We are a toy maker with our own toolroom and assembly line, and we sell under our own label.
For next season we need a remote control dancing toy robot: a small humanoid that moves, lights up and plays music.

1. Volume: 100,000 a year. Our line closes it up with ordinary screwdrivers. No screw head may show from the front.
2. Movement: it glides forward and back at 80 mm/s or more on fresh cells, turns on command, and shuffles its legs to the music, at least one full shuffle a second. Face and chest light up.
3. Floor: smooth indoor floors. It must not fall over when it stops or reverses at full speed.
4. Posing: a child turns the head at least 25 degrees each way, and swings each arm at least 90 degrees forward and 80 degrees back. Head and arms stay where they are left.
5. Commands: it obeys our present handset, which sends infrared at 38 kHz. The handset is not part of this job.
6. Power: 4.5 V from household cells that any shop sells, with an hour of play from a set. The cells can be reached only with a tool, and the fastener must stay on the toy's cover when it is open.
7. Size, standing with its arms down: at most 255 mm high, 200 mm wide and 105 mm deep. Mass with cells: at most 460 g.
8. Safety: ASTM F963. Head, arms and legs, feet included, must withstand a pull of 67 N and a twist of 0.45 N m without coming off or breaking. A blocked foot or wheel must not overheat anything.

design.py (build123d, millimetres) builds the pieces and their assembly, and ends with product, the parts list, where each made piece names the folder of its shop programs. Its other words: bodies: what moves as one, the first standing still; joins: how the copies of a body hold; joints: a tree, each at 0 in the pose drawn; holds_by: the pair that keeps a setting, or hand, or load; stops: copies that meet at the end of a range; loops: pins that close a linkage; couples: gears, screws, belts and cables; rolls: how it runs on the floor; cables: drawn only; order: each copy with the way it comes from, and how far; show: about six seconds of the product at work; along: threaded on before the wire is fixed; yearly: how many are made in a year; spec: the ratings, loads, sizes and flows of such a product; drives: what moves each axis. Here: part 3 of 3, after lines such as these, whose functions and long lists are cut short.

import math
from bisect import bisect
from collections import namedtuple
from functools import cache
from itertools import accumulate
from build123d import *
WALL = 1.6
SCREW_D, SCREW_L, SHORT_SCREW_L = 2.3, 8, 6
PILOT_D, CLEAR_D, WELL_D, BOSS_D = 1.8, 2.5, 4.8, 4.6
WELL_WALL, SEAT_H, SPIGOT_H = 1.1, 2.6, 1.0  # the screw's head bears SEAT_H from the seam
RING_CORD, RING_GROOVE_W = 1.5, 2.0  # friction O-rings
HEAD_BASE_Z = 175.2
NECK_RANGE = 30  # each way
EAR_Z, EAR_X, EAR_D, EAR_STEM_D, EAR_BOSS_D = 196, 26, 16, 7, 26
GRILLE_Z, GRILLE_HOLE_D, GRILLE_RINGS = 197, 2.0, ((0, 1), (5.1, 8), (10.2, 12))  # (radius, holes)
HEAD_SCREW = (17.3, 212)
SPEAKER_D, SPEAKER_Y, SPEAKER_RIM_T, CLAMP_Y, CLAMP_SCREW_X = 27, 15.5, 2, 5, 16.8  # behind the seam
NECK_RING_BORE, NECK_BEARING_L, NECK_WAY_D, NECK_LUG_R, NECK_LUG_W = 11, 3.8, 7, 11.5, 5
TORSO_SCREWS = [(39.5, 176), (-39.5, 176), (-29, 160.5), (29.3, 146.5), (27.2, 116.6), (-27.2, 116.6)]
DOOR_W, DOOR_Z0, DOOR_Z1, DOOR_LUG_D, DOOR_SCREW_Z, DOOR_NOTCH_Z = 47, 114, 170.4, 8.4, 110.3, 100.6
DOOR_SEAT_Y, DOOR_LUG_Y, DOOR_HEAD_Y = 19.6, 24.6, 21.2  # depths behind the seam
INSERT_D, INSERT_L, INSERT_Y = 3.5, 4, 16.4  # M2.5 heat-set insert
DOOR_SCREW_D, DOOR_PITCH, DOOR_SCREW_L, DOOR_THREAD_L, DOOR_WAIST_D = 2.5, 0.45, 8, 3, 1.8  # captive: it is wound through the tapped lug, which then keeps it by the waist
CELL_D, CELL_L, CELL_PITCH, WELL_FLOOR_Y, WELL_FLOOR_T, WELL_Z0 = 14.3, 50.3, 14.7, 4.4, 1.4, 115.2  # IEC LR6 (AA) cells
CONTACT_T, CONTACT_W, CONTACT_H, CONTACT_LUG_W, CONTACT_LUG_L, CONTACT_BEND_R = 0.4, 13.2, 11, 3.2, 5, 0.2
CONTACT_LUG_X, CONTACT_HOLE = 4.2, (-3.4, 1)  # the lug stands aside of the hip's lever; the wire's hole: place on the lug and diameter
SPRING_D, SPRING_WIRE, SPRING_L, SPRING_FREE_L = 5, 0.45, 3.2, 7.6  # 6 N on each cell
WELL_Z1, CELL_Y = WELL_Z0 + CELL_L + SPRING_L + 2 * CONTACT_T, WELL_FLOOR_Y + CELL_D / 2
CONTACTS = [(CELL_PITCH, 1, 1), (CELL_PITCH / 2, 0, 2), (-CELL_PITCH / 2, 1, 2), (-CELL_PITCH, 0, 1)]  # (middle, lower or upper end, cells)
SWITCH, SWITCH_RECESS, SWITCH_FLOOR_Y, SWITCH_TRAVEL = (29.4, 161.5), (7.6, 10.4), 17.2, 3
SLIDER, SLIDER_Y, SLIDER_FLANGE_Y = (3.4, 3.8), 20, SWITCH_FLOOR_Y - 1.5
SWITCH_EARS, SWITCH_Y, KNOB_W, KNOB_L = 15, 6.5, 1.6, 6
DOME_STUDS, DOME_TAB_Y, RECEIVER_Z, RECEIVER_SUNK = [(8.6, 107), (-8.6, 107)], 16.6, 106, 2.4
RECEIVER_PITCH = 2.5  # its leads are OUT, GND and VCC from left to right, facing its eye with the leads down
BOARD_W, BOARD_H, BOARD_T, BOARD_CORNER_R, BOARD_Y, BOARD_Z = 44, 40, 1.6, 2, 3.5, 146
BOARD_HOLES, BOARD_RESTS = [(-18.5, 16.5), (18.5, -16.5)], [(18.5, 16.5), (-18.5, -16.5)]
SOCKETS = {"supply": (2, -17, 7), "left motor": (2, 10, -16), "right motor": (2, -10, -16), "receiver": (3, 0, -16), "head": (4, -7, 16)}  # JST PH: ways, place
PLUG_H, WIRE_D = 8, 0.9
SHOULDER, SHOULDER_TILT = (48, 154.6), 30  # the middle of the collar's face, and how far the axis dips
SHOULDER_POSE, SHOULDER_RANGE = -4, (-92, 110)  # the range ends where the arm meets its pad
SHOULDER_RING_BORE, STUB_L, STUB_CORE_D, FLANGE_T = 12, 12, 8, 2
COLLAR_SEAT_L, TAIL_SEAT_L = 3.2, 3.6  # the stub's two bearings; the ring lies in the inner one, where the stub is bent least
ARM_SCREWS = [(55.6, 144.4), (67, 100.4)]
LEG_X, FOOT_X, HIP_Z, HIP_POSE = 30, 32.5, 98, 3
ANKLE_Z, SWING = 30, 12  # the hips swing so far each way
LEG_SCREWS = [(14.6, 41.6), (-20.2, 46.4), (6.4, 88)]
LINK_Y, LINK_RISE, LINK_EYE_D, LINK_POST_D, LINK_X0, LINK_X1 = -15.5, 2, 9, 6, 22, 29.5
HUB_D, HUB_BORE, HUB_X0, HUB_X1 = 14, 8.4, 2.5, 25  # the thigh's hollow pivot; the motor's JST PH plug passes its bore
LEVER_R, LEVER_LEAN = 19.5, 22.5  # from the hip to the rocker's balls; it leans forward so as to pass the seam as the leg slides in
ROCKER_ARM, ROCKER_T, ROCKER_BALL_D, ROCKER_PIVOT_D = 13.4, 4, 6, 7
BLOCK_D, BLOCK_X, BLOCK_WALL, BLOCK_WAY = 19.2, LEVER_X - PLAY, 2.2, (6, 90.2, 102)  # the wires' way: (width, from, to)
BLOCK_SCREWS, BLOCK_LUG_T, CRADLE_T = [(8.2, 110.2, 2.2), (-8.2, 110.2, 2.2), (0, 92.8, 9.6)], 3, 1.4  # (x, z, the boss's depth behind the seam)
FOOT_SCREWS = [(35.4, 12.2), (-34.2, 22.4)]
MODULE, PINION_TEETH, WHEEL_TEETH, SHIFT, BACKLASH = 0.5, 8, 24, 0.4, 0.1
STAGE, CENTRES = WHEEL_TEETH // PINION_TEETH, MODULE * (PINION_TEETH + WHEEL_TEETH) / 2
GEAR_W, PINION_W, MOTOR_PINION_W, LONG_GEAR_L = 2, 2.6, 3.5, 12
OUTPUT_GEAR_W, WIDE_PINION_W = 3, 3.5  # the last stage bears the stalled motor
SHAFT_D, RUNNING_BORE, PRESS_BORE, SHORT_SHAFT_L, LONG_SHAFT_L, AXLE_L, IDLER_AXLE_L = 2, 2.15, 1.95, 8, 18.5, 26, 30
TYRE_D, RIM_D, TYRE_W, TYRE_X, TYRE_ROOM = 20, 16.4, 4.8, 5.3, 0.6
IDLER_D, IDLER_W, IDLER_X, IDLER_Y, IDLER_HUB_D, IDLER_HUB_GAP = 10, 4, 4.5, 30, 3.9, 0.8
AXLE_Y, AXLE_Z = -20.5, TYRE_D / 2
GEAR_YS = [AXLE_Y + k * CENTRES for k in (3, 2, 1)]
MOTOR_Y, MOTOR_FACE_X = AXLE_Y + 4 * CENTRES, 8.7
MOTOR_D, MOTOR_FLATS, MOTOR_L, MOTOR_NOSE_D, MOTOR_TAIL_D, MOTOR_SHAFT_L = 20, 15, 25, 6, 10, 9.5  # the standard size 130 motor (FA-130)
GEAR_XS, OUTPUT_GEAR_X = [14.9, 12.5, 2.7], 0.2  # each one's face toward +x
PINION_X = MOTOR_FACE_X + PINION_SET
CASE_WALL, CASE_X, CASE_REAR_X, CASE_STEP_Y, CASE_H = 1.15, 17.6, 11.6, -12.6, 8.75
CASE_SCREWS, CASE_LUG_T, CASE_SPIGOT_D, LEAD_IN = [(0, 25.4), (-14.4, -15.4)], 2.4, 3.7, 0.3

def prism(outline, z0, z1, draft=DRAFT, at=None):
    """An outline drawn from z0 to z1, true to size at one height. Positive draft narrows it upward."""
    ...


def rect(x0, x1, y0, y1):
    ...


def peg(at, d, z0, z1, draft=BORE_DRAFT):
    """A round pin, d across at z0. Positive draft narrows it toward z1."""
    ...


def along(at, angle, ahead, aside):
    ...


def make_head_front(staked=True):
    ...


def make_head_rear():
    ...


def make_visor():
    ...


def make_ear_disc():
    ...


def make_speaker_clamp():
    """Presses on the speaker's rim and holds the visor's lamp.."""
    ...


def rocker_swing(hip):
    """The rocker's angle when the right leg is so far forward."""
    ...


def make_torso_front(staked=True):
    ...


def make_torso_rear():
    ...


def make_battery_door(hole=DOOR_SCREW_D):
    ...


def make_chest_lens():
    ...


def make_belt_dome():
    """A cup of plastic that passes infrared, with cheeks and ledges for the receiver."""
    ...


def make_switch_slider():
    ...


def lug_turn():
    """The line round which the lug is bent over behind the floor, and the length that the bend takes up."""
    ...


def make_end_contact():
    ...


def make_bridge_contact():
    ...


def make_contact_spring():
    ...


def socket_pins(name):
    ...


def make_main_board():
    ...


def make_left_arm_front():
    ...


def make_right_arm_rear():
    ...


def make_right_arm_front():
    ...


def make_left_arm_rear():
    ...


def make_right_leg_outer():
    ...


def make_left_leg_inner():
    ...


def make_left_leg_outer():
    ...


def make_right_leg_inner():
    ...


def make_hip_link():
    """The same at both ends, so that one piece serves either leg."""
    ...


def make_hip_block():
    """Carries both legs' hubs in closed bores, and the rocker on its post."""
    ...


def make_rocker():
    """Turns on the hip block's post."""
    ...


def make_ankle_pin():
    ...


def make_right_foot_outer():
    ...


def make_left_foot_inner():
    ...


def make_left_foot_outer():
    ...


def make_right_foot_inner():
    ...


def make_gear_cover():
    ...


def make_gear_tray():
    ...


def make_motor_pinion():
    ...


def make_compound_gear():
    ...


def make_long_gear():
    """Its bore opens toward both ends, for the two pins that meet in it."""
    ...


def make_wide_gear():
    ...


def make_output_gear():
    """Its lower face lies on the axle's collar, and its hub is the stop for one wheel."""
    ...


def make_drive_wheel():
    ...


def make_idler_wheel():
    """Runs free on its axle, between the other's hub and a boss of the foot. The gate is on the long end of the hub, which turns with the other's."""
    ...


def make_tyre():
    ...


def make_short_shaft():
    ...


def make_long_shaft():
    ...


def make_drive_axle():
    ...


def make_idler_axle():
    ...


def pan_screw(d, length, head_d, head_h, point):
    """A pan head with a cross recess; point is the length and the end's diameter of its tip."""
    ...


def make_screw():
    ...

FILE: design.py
def make_short_screw():
    return pan_screw(SCREW_D, SHORT_SCREW_L, 4.4, 1.9, (1.84, 0.5))


def make_door_screw():
    with BuildPart() as screw:
        add(pan_screw(DOOR_SCREW_D, DOOR_SCREW_L, 5, 2.1, (0.3, 1.9)))
        with BuildSketch():
            Circle(DOOR_SCREW_D)
            Circle(DOOR_WAIST_D / 2, mode=Mode.SUBTRACT)
        extrude(amount=DOOR_THREAD_L - DOOR_SCREW_L, mode=Mode.SUBTRACT)
    return screw.part


def make_door_insert():
    with BuildPart() as insert:
        with BuildSketch():
            Circle(INSERT_D / 2)
            Circle(DOOR_SCREW_D / 2, mode=Mode.SUBTRACT)
        extrude(amount=-INSERT_L)
    return insert.part


def make_cell():
    with BuildPart() as cell:
        Cylinder(CELL_D / 2, CELL_L - 1.2, align=(Align.CENTER, Align.CENTER, Align.MIN))
        chamfer(cell.edges().filter_by(GeomType.CIRCLE), 0.4)
        Cylinder(2.55, CELL_L, align=(Align.CENTER, Align.CENTER, Align.MIN))
    return cell.part


def o_ring(bore):
    with BuildPart() as ring:
        Torus((bore + RING_CORD) / 2, RING_CORD / 2)
    return ring.part


def make_shoulder_ring():
    return o_ring(SHOULDER_RING_BORE)


def make_neck_ring():
    return o_ring(NECK_RING_BORE)


def make_visor_lamp():
    with BuildPart() as led:
        with BuildSketch(Plane.XZ):
            with BuildLine():
                Polyline((0, 5.16), (0, 0), (1.9, 0), (1.9, 1), (1.5, 1), (1.5, 3.66))
                RadiusArc((1.5, 3.66), (0, 5.16), -1.5)
            make_face()
        revolve(axis=Axis.Z)
        with Locations((0, 0, -2)), GridLocations(2.5, 1, 2, 1):
            Box(0.5, 0.5, 4)
    return led.part


def make_speaker():
    """Its face is z = 0 and its magnet lies below."""
    r = SPEAKER_D / 2
    with BuildPart() as speaker:
        with BuildSketch(Plane.XZ):
            Polygon((0, -0.6), (4, -1.4), (r - 1.6, -0.5), (r - 1.6, 0), (r, 0), (r, -SPEAKER_RIM_T), (r - 2.6, -SPEAKER_RIM_T), (6.5, -3.2), (6.5, -4.5), (0, -4.5), align=None)
        revolve(axis=Axis.Z)
        with Locations((0, -9.5, -2.7)), GridLocations(6, 1, 2, 1):
            Box(2, 2, 1.2)
    return speaker.part


def make_motor():
    """The can of a size 130 motor: its face is z = 0, and its two tags stand on one flat."""
    with BuildPart() as motor:
        with BuildSketch():
            Circle(MOTOR_D / 2)
            Rectangle(MOTOR_D, MOTOR_FLATS, mode=Mode.INTERSECT)
        extrude(amount=-MOTOR_L)
        add([peg((0, 0), MOTOR_NOSE_D, 0, 1.6, 0), peg((0, 0), MOTOR_TAIL_D, -MOTOR_L, -MOTOR_L - 2, 0)])
        with Locations((0, MOTOR_FLATS / 2 + 1, 3 - MOTOR_L)), GridLocations(6, 1, 2, 1):
            Box(1.6, 2, 0.4)
        add(peg((0, 0), SHAFT_D + 0.06, 2, -MOTOR_L, 0), mode=Mode.SUBTRACT)
    return motor.part


def make_motor_shaft():
    with BuildPart() as shaft:
        add(peg((0, 0), SHAFT_D, 0.1 - MOTOR_L, MOTOR_SHAFT_L, 0))
        chamfer(shaft.edges().sort_by(Axis.Z)[-1], 0.2)
    return shaft.part


def make_switch():
    """Its ears bear on z = 0; case and tags lie below."""
    with BuildPart() as switch:
        with BuildSketch():
            Rectangle(4.8, SWITCH_EARS + 4.4)
            with GridLocations(1, SWITCH_EARS, 1, 2):
                Circle(CLEAR_D / 2, mode=Mode.SUBTRACT)
        extrude(amount=-0.4)
        Box(4.8, 10, 5, align=(Align.CENTER, Align.CENTER, Align.MAX))
        with Locations((0, 0, -6.2)), GridLocations(1, 3, 1, 3):
            Box(1.2, 0.4, 2.4)
        Box(KNOB_W + 0.1, KNOB_W + SWITCH_TRAVEL, 1.2, mode=Mode.SUBTRACT)
        with Locations((0, 0, -1.6)):
            Box(3.1, 3.6 + SWITCH_TRAVEL, 2.1, mode=Mode.SUBTRACT)
    return switch.part


def make_switch_knob():
    with BuildPart() as knob:
        with Locations((0, 0, -1.6)):
            Box(3, 3.6, 2)
        with Locations((0, 0, KNOB_L / 2 - 0.5)):
            Box(KNOB_W, KNOB_W, KNOB_L + 1)
    return knob.part


def make_receiver():
    """Its face is z = 0, its eye looks up Z and its three leads point along Y."""
    with BuildPart() as receiver:
        Box(6.2, 7, 3.8, align=(Align.CENTER, Align.CENTER, Align.MAX))
        add(peg((0, 0), 4, 0, 1.4, 25))
        with Locations((0, 5, -3)), GridLocations(RECEIVER_PITCH, 1, 3, 1):
            Box(0.5, 3, 0.4)
    return receiver.part


def plug_outline(ways, play):
    """JST PH, with the key that lets it in one way round."""
    w = ways + 0.45 + play
    return [(-w, -2.3 - play), (w, -2.3 - play), (w, 0.8 + play), (0.6 + play, 0.8 + play), (0.6 + play, 1.3), (-0.6 - play, 1.3), (-0.6 - play, 0.8 + play), (-w, 0.8 + play)]


def socket(ways):
    with BuildPart() as header:
        add(prism(rect(-ways - 0.95, ways + 0.95, -2.8, 1.7), 0, 6, 0))
        add(prism(plug_outline(ways, 0), 1.5, 6, 0), mode=Mode.SUBTRACT)
    return header.part


def plug(ways):
    with BuildPart() as housing:
        add(prism(plug_outline(ways, 0.01), 1.5, 6.4, 0))
        add(prism(rect(-ways - 0.9, ways + 0.9, -2.7, 1.6), 6.4, PLUG_H, 0))
    return housing.part


# ---------------------------------------------------------------- places
X, Y, Z = (1, 0, 0), (0, 1, 0), (0, 0, 1)
SIDES = {"right": 1, "left": -1}
AHEAD, BEHIND = Plane((0, 0, 0), (-1, 0, 0), Y).location, Plane.XZ.location


def facing(x, way):
    """A half shell's parting plane at x, with its outside toward +x or -x."""
    return Plane((x, 0, 0), (0, way, 0), (way, 0, 0)).location


def about(point, axis, angle):
    return Pos(*point) * Location((0, 0, 0), axis, angle) * Pos(*point).inverse()


def pointing(point, way, x_dir=None):
    return Plane(origin=point, x_dir=x_dir, z_dir=way).location


def at(place, *point):
    return list((place * Pos(*point)).position)


def way(place, *direction):
    return list((place * Pos(*direction)).position - place.position)


def shoulder(s):
    """The shoulder's axis, which points outward and down on the right, inward and up on the left."""
    x, z = along((0, 0), -SHOULDER_TILT, 1, 0)
    return (s * SHOULDER[0], 0, SHOULDER[1]), (x, 0, s * z)


ARM = {s: about(*shoulder(s), SHOULDER_POSE) for s in (1, -1)}
LEG = {s: about((0, 0, HIP_Z), X, s * HIP_POSE) for s in (1, -1)}
LINK = {s: about((0, LINK_Y, HIP_Z + LINK_RISE), X, s * HIP_POSE) for s in (1, -1)}
FOOT_AT = {s: Pos(*at(LEG[s], s * FOOT_X, 0, ANKLE_Z)) * Pos(0, 0, -ANKLE_Z) for s in (1, -1)}
ROCKER_AT = about((0, 0, HIP_Z), X, -LEVER_LEAN) * Pos(0, 0, HIP_Z + LEVER_R) * Rot(0, 0, rocker_swing(HIP_POSE))
BOARD_AT = AHEAD * Pos(0, BOARD_Z, BOARD_Y)
SWITCH_AT = BEHIND * Pos(*SWITCH, SWITCH_Y)
SPEAKER_AT, RECEIVER_AT = BEHIND * Pos(0, GRILLE_Z, SPEAKER_Y), AHEAD * Pos(0, RECEIVER_Z, DOME_TAB_Y + RECEIVER_SUNK)
LAMP_AT = AHEAD * Pos(0, GRILLE_Z, -CLAMP_Y - 1)
CELLS = [(CELL_PITCH, 1), (0, -1), (-CELL_PITCH, 1)]  # (x, the way that its plus points)


def across(s, x, y, z=AXLE_Z):
    """A place in a foot, with Z along +x and Y up."""
    return FOOT_AT[s] * Pos(x, y, z) * Plane.YZ.location


def contact_at(x, end):
    up = 1 - 2 * end
    return pointing((x, -WELL_FLOOR_Y, (WELL_Z0, WELL_Z1)[end]), (0, 0, up), (-up, 0, 0))


def cell_at(x, up, ahead):
    return pointing((x, -CELL_Y, (WELL_Z0 if up > 0 else WELL_Z1) + up * (CONTACT_T + ahead)), (0, 0, up))


def socket_at(name):
    return BOARD_AT * Pos(*SOCKETS[name][1:], BOARD_T)


if __name__ == "__main__":
    screw, short_screw = make_screw(), make_short_screw()
    compound_gear, long_gear, wide_gear, output_gear, pinion = make_compound_gear(), make_long_gear(), make_wide_gear(), make_output_gear(), make_motor_pinion()
    tray, cover, motor, motor_shaft = make_gear_tray(), make_gear_cover(), make_motor(), make_motor_shaft()
    short_shaft, long_shaft, drive_axle, idler_axle, ankle_pin = make_short_shaft(), make_long_shaft(), make_drive_axle(), make_idler_axle(), make_ankle_pin()
    drive_wheel, tyre, idler_wheel, link = make_drive_wheel(), make_tyre(), make_idler_wheel(), make_hip_link()
    ear, cell, spring, ring, end_contact, bridge_contact = make_ear_disc(), make_cell(), make_contact_spring(), make_shoulder_ring(), make_end_contact(), make_bridge_contact()
    socket_2, plug_2, two_way = socket(2), plug(2), [name for name, spot in SOCKETS.items() if spot[0] == 2]
    both_sides, shaft_end = (1, -1), CASE_X - 0.85
    assembly = Compound(children=[
        BEHIND * make_torso_rear(),  # Torso rear-1
        AHEAD * make_torso_front(),  # Torso front-1
        AHEAD * make_chest_lens(),  # Chest lens-1
        AHEAD * Pos(0, 0, DOME_TAB_Y) * make_belt_dome(),  # Belt dome-1
        RECEIVER_AT * make_receiver(),  # Receiver-1
        BEHIND * make_battery_door(),  # Battery door-1
        BEHIND * Pos(0, DOOR_SCREW_Z, DOOR_HEAD_Y) * make_door_screw(),  # Door screw-1
        BEHIND * Pos(0, DOOR_SCREW_Z, INSERT_Y) * make_door_insert(),  # Door insert-1
        *[contact_at(x, end) * end_contact for x, end, cells in CONTACTS if cells == 1],  # End contact
        *[contact_at(x, end) * bridge_contact for x, end, cells in CONTACTS if cells == 2],  # Bridge contact
        *[cell_at(x, up, 0) * spring for x, up in CELLS],  # Contact spring
        *[cell_at(x, up, SPRING_L) * cell for x, up in CELLS],  # Cell
        SWITCH_AT * make_switch(),  # Switch-1
        SWITCH_AT * Pos(0, SWITCH_TRAVEL / 2) * make_switch_knob(),  # Switch knob-1
        SWITCH_AT * Pos(0, SWITCH_TRAVEL / 2, SLIDER_FLANGE_Y - SWITCH_Y) * make_switch_slider(),  # Switch slider-1
        *[SWITCH_AT * Pos(0, s * SWITCH_EARS / 2, -0.4) * Rot(180, 0, 0) * short_screw for s in both_sides],  # Switch screw
        BOARD_AT * make_main_board(),  # Main board-1
        *[BOARD_AT * Pos(x, y, BOARD_T) * screw for x, y in BOARD_HOLES],  # Board screw
        *[socket_at(name) * socket_2 for name in two_way],  # Two-way socket
        *[socket_at(name) * plug_2 for name in two_way],  # Two-way plug
        socket_at("receiver") * socket(3),  # Three-way socket-1
        socket_at("receiver") * plug(3),  # Three-way plug-1
        socket_at("head") * socket(4),  # Four-way socket-1
        socket_at("head") * plug(4),  # Four-way plug-1
        *[BEHIND * Pos(*spot, SEAT_H) * screw for spot in TORSO_SCREWS],  # Torso screw
        ROCKER_AT * make_rocker(),  # Rocker-1
        AHEAD * make_hip_block(),  # Hip block-1
        *[AHEAD * Pos(x, z, BLOCK_LUG_T - depth) * screw for x, z, depth in BLOCK_SCREWS],  # Block screw
        Pos(0, 0, HEAD_BASE_Z + NECK_BEARING_L / 2) * make_neck_ring(),  # Neck ring-1
        AHEAD * make_head_front(),  # Head front-1
        BEHIND * make_head_rear(),  # Head rear-1
        AHEAD * make_visor(),  # Visor-1
        *[pointing((s * (EAR_X + 0.05), 0, EAR_Z), (s, 0, 0)) * ear for s in both_sides],  # Ear disc
        SPEAKER_AT * make_speaker(),  # Speaker-1
        BEHIND * Pos(0, GRILLE_Z, CLAMP_Y) * make_speaker_clamp(),  # Speaker clamp-1
        *[AHEAD * Pos(s * CLAMP_SCREW_X, GRILLE_Z, WALL - CLAMP_Y) * screw for s in both_sides],  # Clamp screw
        LAMP_AT * make_visor_lamp(),  # Visor lamp-1
        *[BEHIND * Pos(s * HEAD_SCREW[0], HEAD_SCREW[1], SEAT_H) * screw for s in both_sides],  # Head screw
        ARM[1] * AHEAD * make_right_arm_front(),  # Right arm front-1
        ARM[1] * BEHIND * make_right_arm_rear(),  # Right arm rear-1
        ARM[-1] * AHEAD * make_left_arm_front(),  # Left arm front-1
        ARM[-1] * BEHIND * make_left_arm_rear(),  # Left arm rear-1
        *[ARM[s] * BEHIND * Pos(s * x, z, SEAT_H) * screw for s in both_sides for x, z in ARM_SCREWS],  # Arm screw
        *[pointing(*shoulder(s)) * Pos(0, 0, s * (TAIL_SEAT_L / 2 - STUB_L)) * ring for s in both_sides],  # Shoulder ring
        LEG[1] * facing(LEG_X, 1) * make_right_leg_outer(),  # Right leg outer-1
        LEG[1] * facing(LEG_X, -1) * make_right_leg_inner(),  # Right leg inner-1
        LEG[-1] * facing(-LEG_X, -1) * make_left_leg_outer(),  # Left leg outer-1
        LEG[-1] * facing(-LEG_X, 1) * make_left_leg_inner(),  # Left leg inner-1
        *[LEG[s] * facing(s * LEG_X, -s) * Pos(-s * y, z, SEAT_H) * screw for s in both_sides for y, z in LEG_SCREWS],  # Leg screw
        *[LINK[s] * pointing((s * LINK_X1, LINK_Y, (HIP_Z + ANKLE_Z) / 2 + LINK_RISE), (-s, 0, 0), Y) * link for s in both_sides],  # Hip link
        *[across(s, 0, 0, ANKLE_Z) * ankle_pin for s in both_sides],  # Ankle pin
        FOOT_AT[1] * facing(0, 1) * make_right_foot_outer(),  # Right foot outer-1
        FOOT_AT[1] * facing(0, -1) * make_right_foot_inner(),  # Right foot inner-1
        FOOT_AT[-1] * facing(0, -1) * make_left_foot_outer(),  # Left foot outer-1
        FOOT_AT[-1] * facing(0, 1) * make_left_foot_inner(),  # Left foot inner-1
        *[FOOT_AT[s] * facing(0, -s) * Pos(-s * y, z, SEAT_H) * screw for s in both_sides for y, z in FOOT_SCREWS],  # Foot screw
        *[FOOT_AT[s] * Pos(0, 0, AXLE_Z) * Rot(0, 180, 0) * tray for s in both_sides],  # Gear tray
        *[FOOT_AT[s] * Pos(0, 0, AXLE_Z) * cover for s in both_sides],  # Gear cover
        *[FOOT_AT[s] * Pos(x, y, AXLE_Z + CASE_LUG_T) * screw for s in both_sides for x, y in CASE_SCREWS],  # Case screw
        *[across(s, MOTOR_FACE_X, MOTOR_Y) * motor for s in both_sides],  # Motor
        *[across(s, MOTOR_FACE_X, MOTOR_Y) * motor_shaft for s in both_sides],  # Motor shaft
        *[across(s, PINION_X, MOTOR_Y) * pinion for s in both_sides],  # Motor pinion
        *[across(s, GEAR_XS[0], GEAR_YS[0]) * compound_gear for s in both_sides],  # Compound gear
        *[across(s, GEAR_XS[2], GEAR_YS[2]) * wide_gear for s in both_sides],  # Wide gear
        *[across(s, x, GEAR_YS[k]) * short_shaft for s in both_sides for k, x in ((0, shaft_end - SHORT_SHAFT_L / 2), (2, 0))],  # Short shaft
        *[across(s, GEAR_XS[1], GEAR_YS[1]) * long_gear for s in both_sides],  # Long gear
        *[across(s, shaft_end - LONG_SHAFT_L / 2, GEAR_YS[1]) * long_shaft for s in both_sides],  # Long shaft
        *[across(s, OUTPUT_GEAR_X - OUTPUT_GEAR_W, AXLE_Y) * Rot(0, 180, 0) * output_gear for s in both_sides],  # Output gear
        *[across(s, 0, AXLE_Y) * drive_axle for s in both_sides],  # Drive axle
        *[across(s, k * (TYRE_X + TYRE_W / 2), AXLE_Y) * Rot(0, 90 - 90 * k, 0) * drive_wheel for s in both_sides for k in both_sides],  # Drive wheel
        *[across(s, k * (TYRE_X + TYRE_W / 2), AXLE_Y) * tyre for s in both_sides for k in both_sides],  # Tyre
        *[across(s, 0, IDLER_Y, IDLER_D / 2) * idler_axle for s in both_sides],  # Idler axle
        *[across(s, k * (IDLER_X + IDLER_W / 2), IDLER_Y, IDLER_D / 2) * Rot(0, 90 + 90 * k, 0) * idler_wheel for s in both_sides for k in both_sides],  # Idler wheel
    ])


# ---------------------------------------------------------------- the product
GEARS = ["Compound gear", "Long gear", "Wide gear"]  # from the motor to the axle
HIP_RANGE = [-SWING - HIP_POSE, SWING - HIP_POSE]


def made(finish, material, *names, **more):
    return {name: {"folder": name.lower().replace(" ", "_"), "material": material, "finish": finish, **more} for name in names}


def copies(name, s, count=1):
    """The copies of a piece that belong to the right or the left side."""
    return [f"{name}-{k + 1 + count * (s < 0)}" for k in range(count)]


def one(name, s):
    return copies(name, s)[0]

def put(what, source=None, travel=40, **more):
    return {"put": what if isinstance(what, list) else [what], **({"from": list(source), "travel": travel} if source else {}), **more}


def side_bodies(side, s):
    Side = side.title()
    return {
        f"{side} arm": [f"{Side} arm front-1", f"{Side} arm rear-1", *copies("Arm screw", s, 2), one("Shoulder ring", s)],
        f"{side} leg": [f"{Side} leg outer-1", f"{Side} leg inner-1", *copies("Leg screw", s, 3), one("Ankle pin", s)],
        f"{side} link": [one("Hip link", s)],
        f"{side} foot": [f"{Side} foot outer-1", f"{Side} foot inner-1", *copies("Foot screw", s, 2), *copies("Case screw", s, 2), *copies("Short shaft", s, 2),
                         *(one(name, s) for name in ("Gear tray", "Gear cover", "Motor", "Long shaft", "Idler axle"))],
        f"{side} wheel": [one("Drive axle", s), one("Output gear", s), *copies("Drive wheel", s, 2), *copies("Tyre", s, 2)],
        **{f"{side} idler {k + 1}": [wheel] for k, wheel in enumerate(copies("Idler wheel", s, 2))},
        f"{side} rotor": [one("Motor shaft", s), one("Motor pinion", s)],
        **{f"{side} gear {k + 1}": [one(name, s)] for k, name in enumerate(GEARS)}}


def hinge(name, on, point, axis=X, moves=None, **more):
    return {"name": name, "type": "hinge", "on": on, "moves": moves or name, "at": list(point), "axis": list(axis), **more}


def side_joints(side, s):
    """The hips have no motor: the two driven feet draw the legs apart and together."""
    # The controller finds the upright stance by driving the feet to a hip stop, where the current rises, and half the way back.
    # "load": the floor moves the hips through the tyres, and the drag of the feet's gears keeps them where they are left
    foot, swing = f"{side} foot", {"range": HIP_RANGE, "holds_by": "load"} if s > 0 else {}
    return [
        hinge(f"{side} shoulder", "torso", *shoulder(s), f"{side} arm", range=[end - SHOULDER_POSE for end in SHOULDER_RANGE],
              holds_by=[one("Shoulder ring", s), "Torso rear-1"]),
        hinge(f"{side} hip", "torso", (s * BLOCK_X, 0, HIP_Z), moves=f"{side} leg", **swing),
        hinge(f"{side} ankle", f"{side} leg", at(FOOT_AT[s], 0, 0, ANKLE_Z), moves=foot),
        hinge(f"{side} link", "torso", (s * (LINK_X0 + LINK_X1) / 2, LINK_Y, HIP_Z + LINK_RISE)),
        hinge(f"{side} wheel", foot, at(FOOT_AT[s], 0, AXLE_Y, AXLE_Z)),
        *(hinge(f"{side} idler {k + 1}", foot, at(FOOT_AT[s], x, IDLER_Y, IDLER_D / 2)) for k, x in enumerate((IDLER_X, -IDLER_X))),
        hinge(f"{side} rotor", foot, at(FOOT_AT[s], MOTOR_FACE_X, MOTOR_Y, AXLE_Z)),
        *(hinge(f"{side} gear {k + 1}", foot, at(FOOT_AT[s], x - GEAR_W, y, AXLE_Z)) for k, (x, y) in enumerate(zip(GEAR_XS, GEAR_YS)))]


def side_couples(side, s):
    train = [("wheel", one("Output gear", s)), *((f"gear {k + 1}", one(GEARS[k], s)) for k in (2, 1, 0)), ("rotor", one("Motor pinion", s))]
    return [{"follows": f"{side} {b}", "drive": f"{side} {a}", "ratio": -STAGE, "between": [pinion, wheel]} for (a, wheel), (b, pinion) in zip(train, train[1:])]


def side_loops(side, s):
    """The link's lower eye, and the rocker's ball in the lever's window."""
    lever = LEG[s] * Rot(-LEVER_LEAN, 0, 0)
    up_slot, across_slot = Vector(-s * LEVER_R, 0, ROCKER_ARM).normalized(), Vector(ROCKER_ARM, 0, s * LEVER_R).normalized()
    return [{"between": [f"{side} link", f"{side} foot"], "at": at(FOOT_AT[s], s * ((LINK_X0 + LINK_X1) / 2 - FOOT_X), LINK_Y, ANKLE_Z + LINK_RISE), "axis": list(X)},
            {"type": "slot", "between": [f"{side} leg", "rocker"], "at": at(ROCKER_AT, s * ROCKER_ARM, 0, 0), "axis": way(lever, *across_slot), "along": way(lever, *up_slot)}]


def side_joins(s):
    """Pinion, gear and wheels sit on knurls; the tyres are stretched on."""
    return [[one("Motor pinion", s), one("Motor shaft", s), "press"], [one("Output gear", s), one("Drive axle", s), "press"],
            *([wheel, one("Drive axle", s), "press"] for wheel in copies("Drive wheel", s, 2)),
            *([tyre, wheel, "press"] for tyre, wheel in zip(copies("Tyre", s, 2), copies("Drive wheel", s, 2)))]


def side_order(side, s):
    """Builds an arm, and a leg with its foot and drive, aside."""
    Side, out, inward, back, minus_x = side.title(), (s, 0, 0), (-s, 0, 0), way(ARM[s], 0, -1, 0), (-1, 0, 0)
    gears = [one(name, s) for name in GEARS]
    shafts = [copies("Short shaft", s, 2)[0], one("Long shaft", s), copies("Short shaft", s, 2)[1]]
    outer_idler, inner_idler = copies("Idler wheel", s, 2)[::s]
    group = lambda name, *steps: {"group": f"{side} {name}", "steps": list(steps)}
    sub = lambda name, source, travel=40: put(f"@{side} {name}", source, travel)
    # each gear is lowered beside the one before it, and rolled about their pitch point into its seats
    rolled = lambda name, y: put(f"@{side} {name}", turn={"at": at(FOOT_AT[s], 0, y + MODULE * WHEEL_TEETH / 2, AXLE_Z), "axis": list(X), "angle": -15},
                                 path=[[0, -0.9, 0.4], [0, -0.2, 1], [0, 0, 20]])
    ends = lambda name: [put(copy, source, 20) for copy, source in zip(copies(name, s, 2), (X, minus_x))]
    return [
        group("axle", put(one("Drive axle", s)), put(one("Output gear", s), minus_x, 20), *ends("Drive wheel"), *ends("Tyre")),
        group("motor", put([one("Motor", s), one("Motor shaft", s)]), put(one("Motor pinion", s), X, 15)),
        *(group(f"gear {k + 1}", put(shaft), put(gear, X, 22)) for k, (gear, shaft) in enumerate(zip(gears, shafts))),
        group("drive", put(one("Gear tray", s)), sub("motor", Z, 25), *(rolled(f"gear {k + 1}", y) for k, y in enumerate(GEAR_YS)), rolled("axle", AXLE_Y),
              put(one("Gear cover", s), Z, 20), put(copies("Case screw", s, 2), Z, 20)),
        group("foot", put(f"{Side} foot inner-1"), put(one("Hip link", s), out, 20), put(one("Idler axle", s), out, 20), put(inner_idler, out, 30), sub("drive", out),
              put(outer_idler, out, 20), put(f"{Side} foot outer-1", out), put(copies("Foot screw", s, 2), inward, 30), put(one("Ankle pin", s), out, 50)),
        group("leg", put(f"{Side} leg inner-1"), sub("foot", out, 50), put(f"{Side} leg outer-1", out), put(copies("Leg screw", s, 3), inward, 30)),
        group("arm", put(f"{Side} arm front-1"), put(f"{Side} arm rear-1", back, 20), put(copies("Arm screw", s, 2), back, 30),
              put(one("Shoulder ring", s), [-s * v for v in shoulder(s)[1]], 10))]


def lead(colour, *through):
    return {"d": WIRE_D, "finish": f"{colour} plastic", "through": [[body, list(point), list(direction)] for body, point, direction in through]}


def from_plug(name, pin):
    """Where a wire leaves the top of its plug."""
    return "torso", at(BOARD_AT, *socket_pins(name)[pin], BOARD_T + PLUG_H), Y


def motor_lead(side, s, pin):
    k, leg, foot, down = 1 - 2 * pin, f"{side} leg", f"{side} foot", (0, 0, -1)
    start, tag_x = from_plug(f"{side} motor", pin), MOTOR_FACE_X - MOTOR_L + 3
    x, z, hub_z = start[1][0], start[1][2], HIP_Z + k * 0.6
    return lead(("red", "black")[pin], start, ("torso", (x, 16.8, z - 3.7), down), ("torso", (s * 6 + k * 0.6, 17.6, 117), down),
                ("torso", (s * 5.6 + k * 0.6, 14.2, 108), down), ("torso", (s * 1.4, 12, hub_z + 2), (-s * 0.2, -1, -0.4)), ("torso", (s * 1.2, 4.4, hub_z), (0, -1, 0)),
                ("torso", (s * (HUB_X0 + 2.5), 0.6, hub_z), (s, 0, 0)), ("torso", (s * (HUB_X1 + 1), k * 0.6, HIP_Z), (s, 0, 0)),
                (leg, at(LEG[s], s * 32.5, k * 0.6, HIP_Z - 6), down), (leg, at(LEG[s], s * 34 + k * 0.6, 2, 64), down),
                (foot, at(FOOT_AT[s], s + k * 0.6, -5.8, 37), down), (foot, at(FOOT_AT[s], k * 0.6, -5.8, 31), down),
                (foot, at(FOOT_AT[s], -6 + k * 0.6, 1 + k, 24), (-0.6, 1, -0.1)), (foot, at(FOOT_AT[s], tag_x, MOTOR_Y + 3 * k, AXLE_Z + MOTOR_FLATS / 2 + 2), (-0.5, 0.5, -1)))


def head_lead(pin):
    """With a loop in the head, long enough for the nape to lie beside the neck."""
    start, k = from_plug("head", pin), 1.3 * (pin - 1.5)
    x, z = start[1][0], start[1][2]
    end = (at(SPEAKER_AT, -3, -9.5, -3.3), at(LAMP_AT, 1.25, -0.25, -3), at(LAMP_AT, -1.25, -0.25, -3), at(SPEAKER_AT, 3, -9.5, -3.3))[3 - pin]
    return lead(("blue", "red", "black", "blue")[pin], start, ("torso", (x, 16.8, z + 3.7), Z), ("torso", (x - 0.6, 13, z + 7.4), (-0.3, -1, 0)),
                ("torso", (-k, 0, 173.4), Z), ("head", (-k, 0, 181.5), Z), ("head", (13, 5 + k, 191), (0.4, 0, 1)), ("head", (11, 5 + k, 206), (-1, 0, 0)),
                ("head", (7, 3 + k, 196), (0, -0.2, -1)), ("head", (2 - k, -3, 188.5), (-0.4, -1, -0.2)), ("head", end, (0, -1, 0) if pin in (0, 3) else Z))


def receiver_lead(pin):
    """75 long, so that it is plugged in with the chest lying open; the loop is stowed below the chest's window.
    Half a twist brings yellow to OUT, black to GND and red to VCC."""
    start, down, k = from_plug("receiver", pin), (0, 0, -1), 1 - pin
    x, z = start[1][0], start[1][2] + 7 - pin
    return lead(("yellow", "black", "red")[pin], start, ("torso", (x - 2.8, 17, z - 3.2), (-1, 0, 0.8)), ("torso", (-11, 14.4, z), (-1, -0.7, 0)),
                ("torso", (-18.4, 9.6, z), (-1, 0, 0)), ("torso", (-22, 13.2, z), Y), ("torso", (-18, 17.2, z), (1, 0.2, 0)), ("torso", (-6, 19.2, z), X),
                ("torso", (x, 18.2, 127), down), ("torso", (0, 17 + 1.2 * k, 120), (-0.45 * k, 0, -1)), ("torso", at(RECEIVER_AT, RECEIVER_PITCH * k, 6.5, -3), down))


def supply_leads():
    """The minus lead passes round the board's edge and behind it, above the hips' levers."""
    axis, bend = lug_turn()
    eye = Vertex(CONTACT_LUG_X, CONTACT_HOLE[0] + bend, CONTACT_T).rotate(axis, 90)
    plus, minus = (at(contact_at(x, end), *eye) for x, end, cells in CONTACTS if cells == 1)
    tags, (plug_plus, plug_minus) = [at(SWITCH_AT, 0, y, -7.4) for y in (0, -3)], (from_plug("supply", pin) for pin in (0, 1))
    z = plug_plus[1][2]
    return [lead("red", ("torso", plus, Y), ("torso", (22.4, 3.6, 169), (1, 0.2, 0)), ("torso", (28.4, 4.6, 164), (0.4, -0.3, -1)), ("torso", tags[0], (0, -1, 0))),
            lead("red", plug_plus, ("torso", (22.4, 17.2, z + 1), X), ("torso", (28.4, 8, 157), (0.2, -1, 0.3)), ("torso", tags[1], (0, -1, 0))),
            lead("black", plug_minus, ("torso", (17, 16.4, z - 3.6), (0.3, 0, -1)), ("torso", (24.6, 5, 139), (0, -1, -0.3)), ("torso", (18, -0.6, 136), (-1, 0, 0)),
                 ("torso", (-10, -0.6, 133), (-1, 0, -0.4)), ("torso", (-17.6, 1.2, 121), (-0.3, 0, -1)), ("torso", minus, (0, -1, -0.6)))]


MOTOR_NAME, SWITCH_NAME = "brushed DC motor, size 130, 3 to 4.5 V, 1 W, knurled shaft", "slide switch 1P2T with ears 15 apart, 6 V 2 A"
WAYS = {"Two": 2, "Three": 3, "Four": 4}
SOCKET_COPIES = ["Two-way {}-1", "Two-way {}-2", "Two-way {}-3", "Three-way {}-1", "Four-way {}-1"]
BACK = (0, -1, 0)
ABUSE_PULL, ABUSE_TWIST = 67, 0.45  # N and N m, the toy abuse tests of ASTM F963
HAND_GRIP = (79, 0, 76)

product = {
    "name": "Dance Robot 09, infrared remote-controlled toy",
    "yearly": 100000,
    "pieces": {
        **made("white plastic", "ABS", "Torso rear", "Battery door", "Head rear", "Speaker clamp", "Right arm front", "Right arm rear", "Left arm front", "Left arm rear",
               "Right leg outer", "Right leg inner", "Left leg outer", "Left leg inner"),
        **made("white plastic", "ABS", "Torso front", "Head front", set=True),
        **made("black plastic", "ABS", "Right foot outer", "Right foot inner", "Left foot outer", "Left foot inner", "Gear tray", "Gear cover"),
        **made("black plastic", "acetal (POM)", "Hip link"),
        **made("#b3121b plastic", "PC", "Visor", "Chest lens"),
        **made("#b3121b plastic", "ABS", "Ear disc"),
        **made("#f03c14 plastic", "ABS", "Switch slider"),
        **made("black plastic", "PC", "Belt dome"),
        **made("white plastic", "acetal (POM)", "Hip block", "Rocker", "Motor pinion", *GEARS, "Output gear", "Drive wheel", "Idler wheel"),
        **made("black rubber", "TPE", "Tyre"),
        **made("nickel", "cold-heading steel C10C", "Ankle pin", "Short shaft", "Long shaft", "Drive axle", "Idler axle"),
        **made("nickel", "steel DC01", "End contact", "Bridge contact", set=True),
        **made("nickel", "spring steel", "Contact spring"),
        **made("green", "FR4", "Main board"),
        **{f"{name} screw": {"bought": f"TAPPING {SCREW_D}x{SCREW_L}"} for name in ("Torso", "Head", "Arm", "Leg", "Foot", "Board", "Clamp", "Case", "Block")},
        "Switch screw": {"bought": f"TAPPING {SCREW_D}x{SHORT_SCREW_L}"},
        "Door screw": {"bought": f"captive pan head screw M{DOOR_SCREW_D}x{DOOR_SCREW_L}, waisted", "finish": "nickel", "material": "steel", "grams": 0.4,
                       "threads": [{"male": True, "d": DOOR_SCREW_D, "pitch": DOOR_PITCH, "from": [0, 0, DOOR_THREAD_L - DOOR_SCREW_L], "to": [0, 0, -DOOR_SCREW_L]}]},
        "Door insert": {"bought": f"INSERT M2.5x{INSERT_L}"},
        "Cell": {"bought": "CELL AA", "grams": 23},
        "Shoulder ring": {"bought": f"ORING {SHOULDER_RING_BORE}x{RING_CORD}"},
        "Neck ring": {"bought": f"ORING {NECK_RING_BORE}x{RING_CORD}"},
        "Visor lamp": {"bought": "LED 3"},
        "Speaker": {"bought": "loudspeaker 27 mm, 8 ohm, 0.5 W", "finish": "black steel", "material": "steel", "grams": 5},
        "Receiver": {"bought": "infrared receiver module, 38 kHz, 2.5 to 5.5 V", "finish": "black plastic", "material": "epoxy", "grams": 0.4},
        "Motor": {"bought": MOTOR_NAME, "finish": "zinc steel", "material": "steel", "grams": 16},
        "Motor shaft": {"bought": MOTOR_NAME, "finish": "steel", "material": "steel", "grams": 0.9},
        "Switch": {"bought": SWITCH_NAME, "finish": "nickel", "material": "steel", "grams": 0.8},
        "Switch knob": {"bought": SWITCH_NAME, "finish": "black plastic", "material": "PA6", "grams": 0.1},
        **{f"{word}-way {part}": {"bought": f"JST PH {part}, {ways} ways, 2 A", "finish": "white plastic", "material": "PA6", "grams": 0.1 * ways}
           for word, ways in WAYS.items() for part in ("socket", "plug")},
    },
    "bodies": {
        "torso": ["Torso rear-1", "Torso front-1"],
        "head": ["Head front-1", "Head rear-1", "Visor-1", "Ear disc-1", "Ear disc-2", "Speaker-1", "Speaker clamp-1", "Clamp screw-1", "Clamp screw-2", "Visor lamp-1",
                 "Head screw-1", "Head screw-2"],
        "rocker": ["Rocker-1"],
        "switch": ["Switch knob-1", "Switch slider-1"],
        **side_bodies("right", 1), **side_bodies("left", -1),
    },
    "joins": [
        ["Head front-1", "Visor-1", "stake"], ["Torso front-1", "Chest lens-1", "stake"], ["Torso front-1", "Belt dome-1", "stake"],
        ["Receiver-1", "Belt dome-1", "glue"], ["Visor lamp-1", "Speaker clamp-1", "glue"], ["Speaker-1", "Head rear-1", "glue"],  # hot melt
        ["Door insert-1", "Torso rear-1", "press"],
        *([f"{kind} contact-{k}", "Torso rear-1", "stake"] for kind in ("End", "Bridge") for k in (1, 2)),  # each lug is bent over behind the floor
        *([f"Contact spring-{k + 1}", plate, "solder"] for k, plate in enumerate(("Bridge contact-1", "Bridge contact-2", "End contact-2"))),
        *([name.format("socket"), "Main board-1", "solder"] for name in SOCKET_COPIES),
        *([name.format("plug"), name.format("socket"), "press"] for name in SOCKET_COPIES),  # held by their own friction locks
        *side_joins(1), *side_joins(-1),
    ],
    "joints": [
        hinge("neck", "torso", (0, 0, HEAD_BASE_Z + NECK_BEARING_L / 2), Z, "head", range=[-NECK_RANGE, NECK_RANGE], holds_by=["Neck ring-1", "Head rear-1"]),
        {"name": "power", "type": "slide", "on": "torso", "moves": "switch", "at": at(SWITCH_AT, 0, 0, 0), "axis": [0, 0, -1], "range": [0, SWITCH_TRAVEL],
         "holds_by": ["Switch knob-1", "Switch-1"]},
        *side_joints("right", 1), *side_joints("left", -1),
        hinge("rocker", "torso", at(ROCKER_AT, 0, 0, 0), way(ROCKER_AT, *Z)),
    ],
    "loops": side_loops("right", 1) + side_loops("left", -1),
    "couples": side_couples("right", 1) + side_couples("left", -1),
    "stops": [{"joint": "neck", "at": s * NECK_RANGE, "between": ["Head front-1", "Torso front-1"]} for s in (1, -1)]
             + [{"joint": "right hip", "at": end, "between": ["Right leg inner-1", f"Torso {half}-1"]} for end, half in zip(HIP_RANGE, ("front", "rear"))]
             + [{"joint": f"{side} shoulder", "at": end - SHOULDER_POSE, "between": [f"{side.title()} arm {half}-1", f"Torso {half}-1"]}
                for side in SIDES for end, half in zip(SHOULDER_RANGE, ("rear", "front"))],
    # Behind its fuse and shunt (0.9 ohm) the motor gives 0.55 mN m at 7,450 rpm; through 81:1 at 0.9 a stage that is 29 mN m and 92 rpm at the axle,
    # 96 mm/s on the floor. Stalled: 1.5 and 80 mN m.
    # To reverse a glide, the controller stops both motors for half a second first, so that the robot doesn't tip.
    "drives": [{"joint": f"{side} wheel", "by": [one("Motor", s), one("Motor shaft", s)], "rated": 0.029, "peak": 0.08, "speed": 550} for side, s in SIDES.items()],
    "rolls": {"along": list(Y), "wheels": [[f"{side} {joint}", copies(wheel, s, 2)[k]] for side, s in SIDES.items()
                                           for joint, wheel, k in (("wheel", "Tyre", 0), ("idler 1", "Idler wheel", 0), ("idler 2", "Idler wheel", 1))]},
    # Rails: VBAT, 4.5 V from three AA cells through the slide switch (the only hard stop), a polarity guard and a 1.1 A resettable fuse, 0.8 A in use;
    #        3.3 V, 60 mA, from the board's regulator, for the controller, the song memory and the receiver.
    # Each motor (0.25 A running, 0.58 A stalled): a bridge of four 4 A transistors on VBAT, a red and a black wire through its leg's hub. A shunt under
    #        the bridge tells the controller of a stall, and a resettable fuse of its own (holds 0.25 A, trips at 0.5) cuts it if the controller doesn't.
    # Speaker: a push-pull bridge of four transistors on VBAT, 0.2 W, two blue wires up the neck. Visor lamp: a transistor and 150 ohms, red and black up the neck.
    # Chest lamp: on the board. Receiver: a controller input, three wires. There is no brake, encoder or fan.
    # The infrared handset is a controller in a case of its own, and is left out.
    "cables": [*supply_leads(), *(motor_lead(side, s, pin) for side, s in SIDES.items() for pin in (0, 1)), *map(head_lead, range(4)), *map(receiver_lead, range(3))],
    # The wires are soldered on and threaded as their parts go in, and the gears are greased before the cover; these are no steps here
    "order": [
        *side_order("right", 1), *side_order("left", -1),
        {"group": "board", "steps": [put("Main board-1"), put([name.format("socket") for name in SOCKET_COPIES], Y, 10)]},
        {"group": "switch", "steps": [put(["Switch-1", "Switch knob-1"]), put("Switch slider-1", BACK, 10)]},
        {"group": "plate 1", "steps": [put("Bridge contact-1"), put("Contact spring-1", Z, 8)]},
        {"group": "plate 2", "steps": [put("Bridge contact-2"), put("Contact spring-2", (0, 0, -1), 8)]},
        {"group": "plate 3", "steps": [put("End contact-2"), put("Contact spring-3", Z, 8)]},
        {"group": "chest", "steps": [put("Torso front-1"), put("Chest lens-1", BACK), put("Belt dome-1", BACK), put("Receiver-1", BACK, 30)]},
        {"group": "face", "steps": [put("Head front-1"), put("Visor-1", BACK)]},
        {"group": "clamp", "steps": [put("Speaker clamp-1"), put("Visor lamp-1", BACK, 15)]},
        {"group": "nape", "steps": [put("Head rear-1"), put("Speaker-1", Y, 25), put("@clamp", Y, 25), put(["Clamp screw-1", "Clamp screw-2"], Y, 20)]},
        {"group": "hips", "steps": [put("Hip block-1"), put("Rocker-1", way(ROCKER_AT, *Z), 10)]},
        put("Torso rear-1"), put("Door insert-1", Y, 30), put("End contact-1", BACK), *(put(f"@plate {k}", BACK) for k in (1, 2, 3)),
        put("@switch", Y, 30), put(["Switch screw-1", "Switch screw-2"], Y, 20),
        put("@board", Y, 20), put(["Board screw-1", "Board screw-2"], Y, 20),
        put("@hips", Y, 30), put([f"Block screw-{k + 1}" for k in range(len(BLOCK_SCREWS))], Y, 30),
        put("@right leg", X), put("@left leg", (-1, 0, 0)), put("@right arm", Y), put("@left arm", Y),
        put([name.format("plug") for name in SOCKET_COPIES], Y, 12),
        put("@chest", Y), put([f"Torso screw-{k + 1}" for k in range(len(TORSO_SCREWS))], BACK),
        put("Neck ring-1", Z, 12), put("@nape", BACK), put(["Ear disc-1", "Ear disc-2"], Y, 20), put("@face", Y), put(["Head screw-1", "Head screw-2"], BACK),
        *(put(f"Cell-{k}", BACK, 30) for k in (1, 2, 3)),
        put("Battery door-1", turn={"at": [0, -DOOR_LUG_Y, DOOR_Z1], "axis": list(X), "angle": -14}, path=[[0, -0.7, -1.2], [0, -25, 0]]),
        put("Door screw-1", BACK, 15),
    ],
    "show": [
        {"move": {"power": SWITCH_TRAVEL}, "seconds": 0.3}, {"light": True, "seconds": 0.3},
        {"move": {"roll": 90}, "seconds": 1},
        {"move": {"right hip": HIP_RANGE[1] - 1, "right shoulder": -60, "left shoulder": 70, "neck": 25}, "seconds": 1},
        {"move": {"right hip": HIP_RANGE[0] + 1, "right shoulder": 70, "left shoulder": -60, "neck": -25}, "seconds": 1.2},
        {"move": {"right hip": HIP_RANGE[1] - 1, "right shoulder": 105, "left shoulder": 105, "neck": 0}, "seconds": 1},
        {"move": {"right hip": 0, "right shoulder": 0, "left shoulder": 0, "roll": 0}, "seconds": 1.2},
    ],
    "spec": {"size": [178, 92, 229], "volts": 4.5,
             "grams": 400,
             "loads": [{"on": "Head rear-1", "newtons": ABUSE_PULL, "way": list(Z), "at": [0, 0, EAR_Z]},
                       # an arm's two halves share a pull, as each has half of the stub: along it, and outward at the hand
                       *({"on": f"Right arm {half}-1", "newtons": ABUSE_PULL / 2, "way": list(pull), "at": list(point)}
                         for half in ("front", "rear") for point, pull in (shoulder(1), (at(ARM[1], *HAND_GRIP), X))),
                       # a leg is pulled off the hip, and at the ankle sideways and against its stop
                       *({"on": "Right leg inner-1", "newtons": ABUSE_PULL, "way": list(pull), "at": at(LEG[1], LEG_X, 0, z)}
                         for z, pull in ((HIP_Z, X), (ANKLE_Z, X), (ANKLE_Z, Y))),
                       *({"joint": joint, "newton_metres": ABUSE_TWIST} for joint in ("neck", "right shoulder"))]},
}
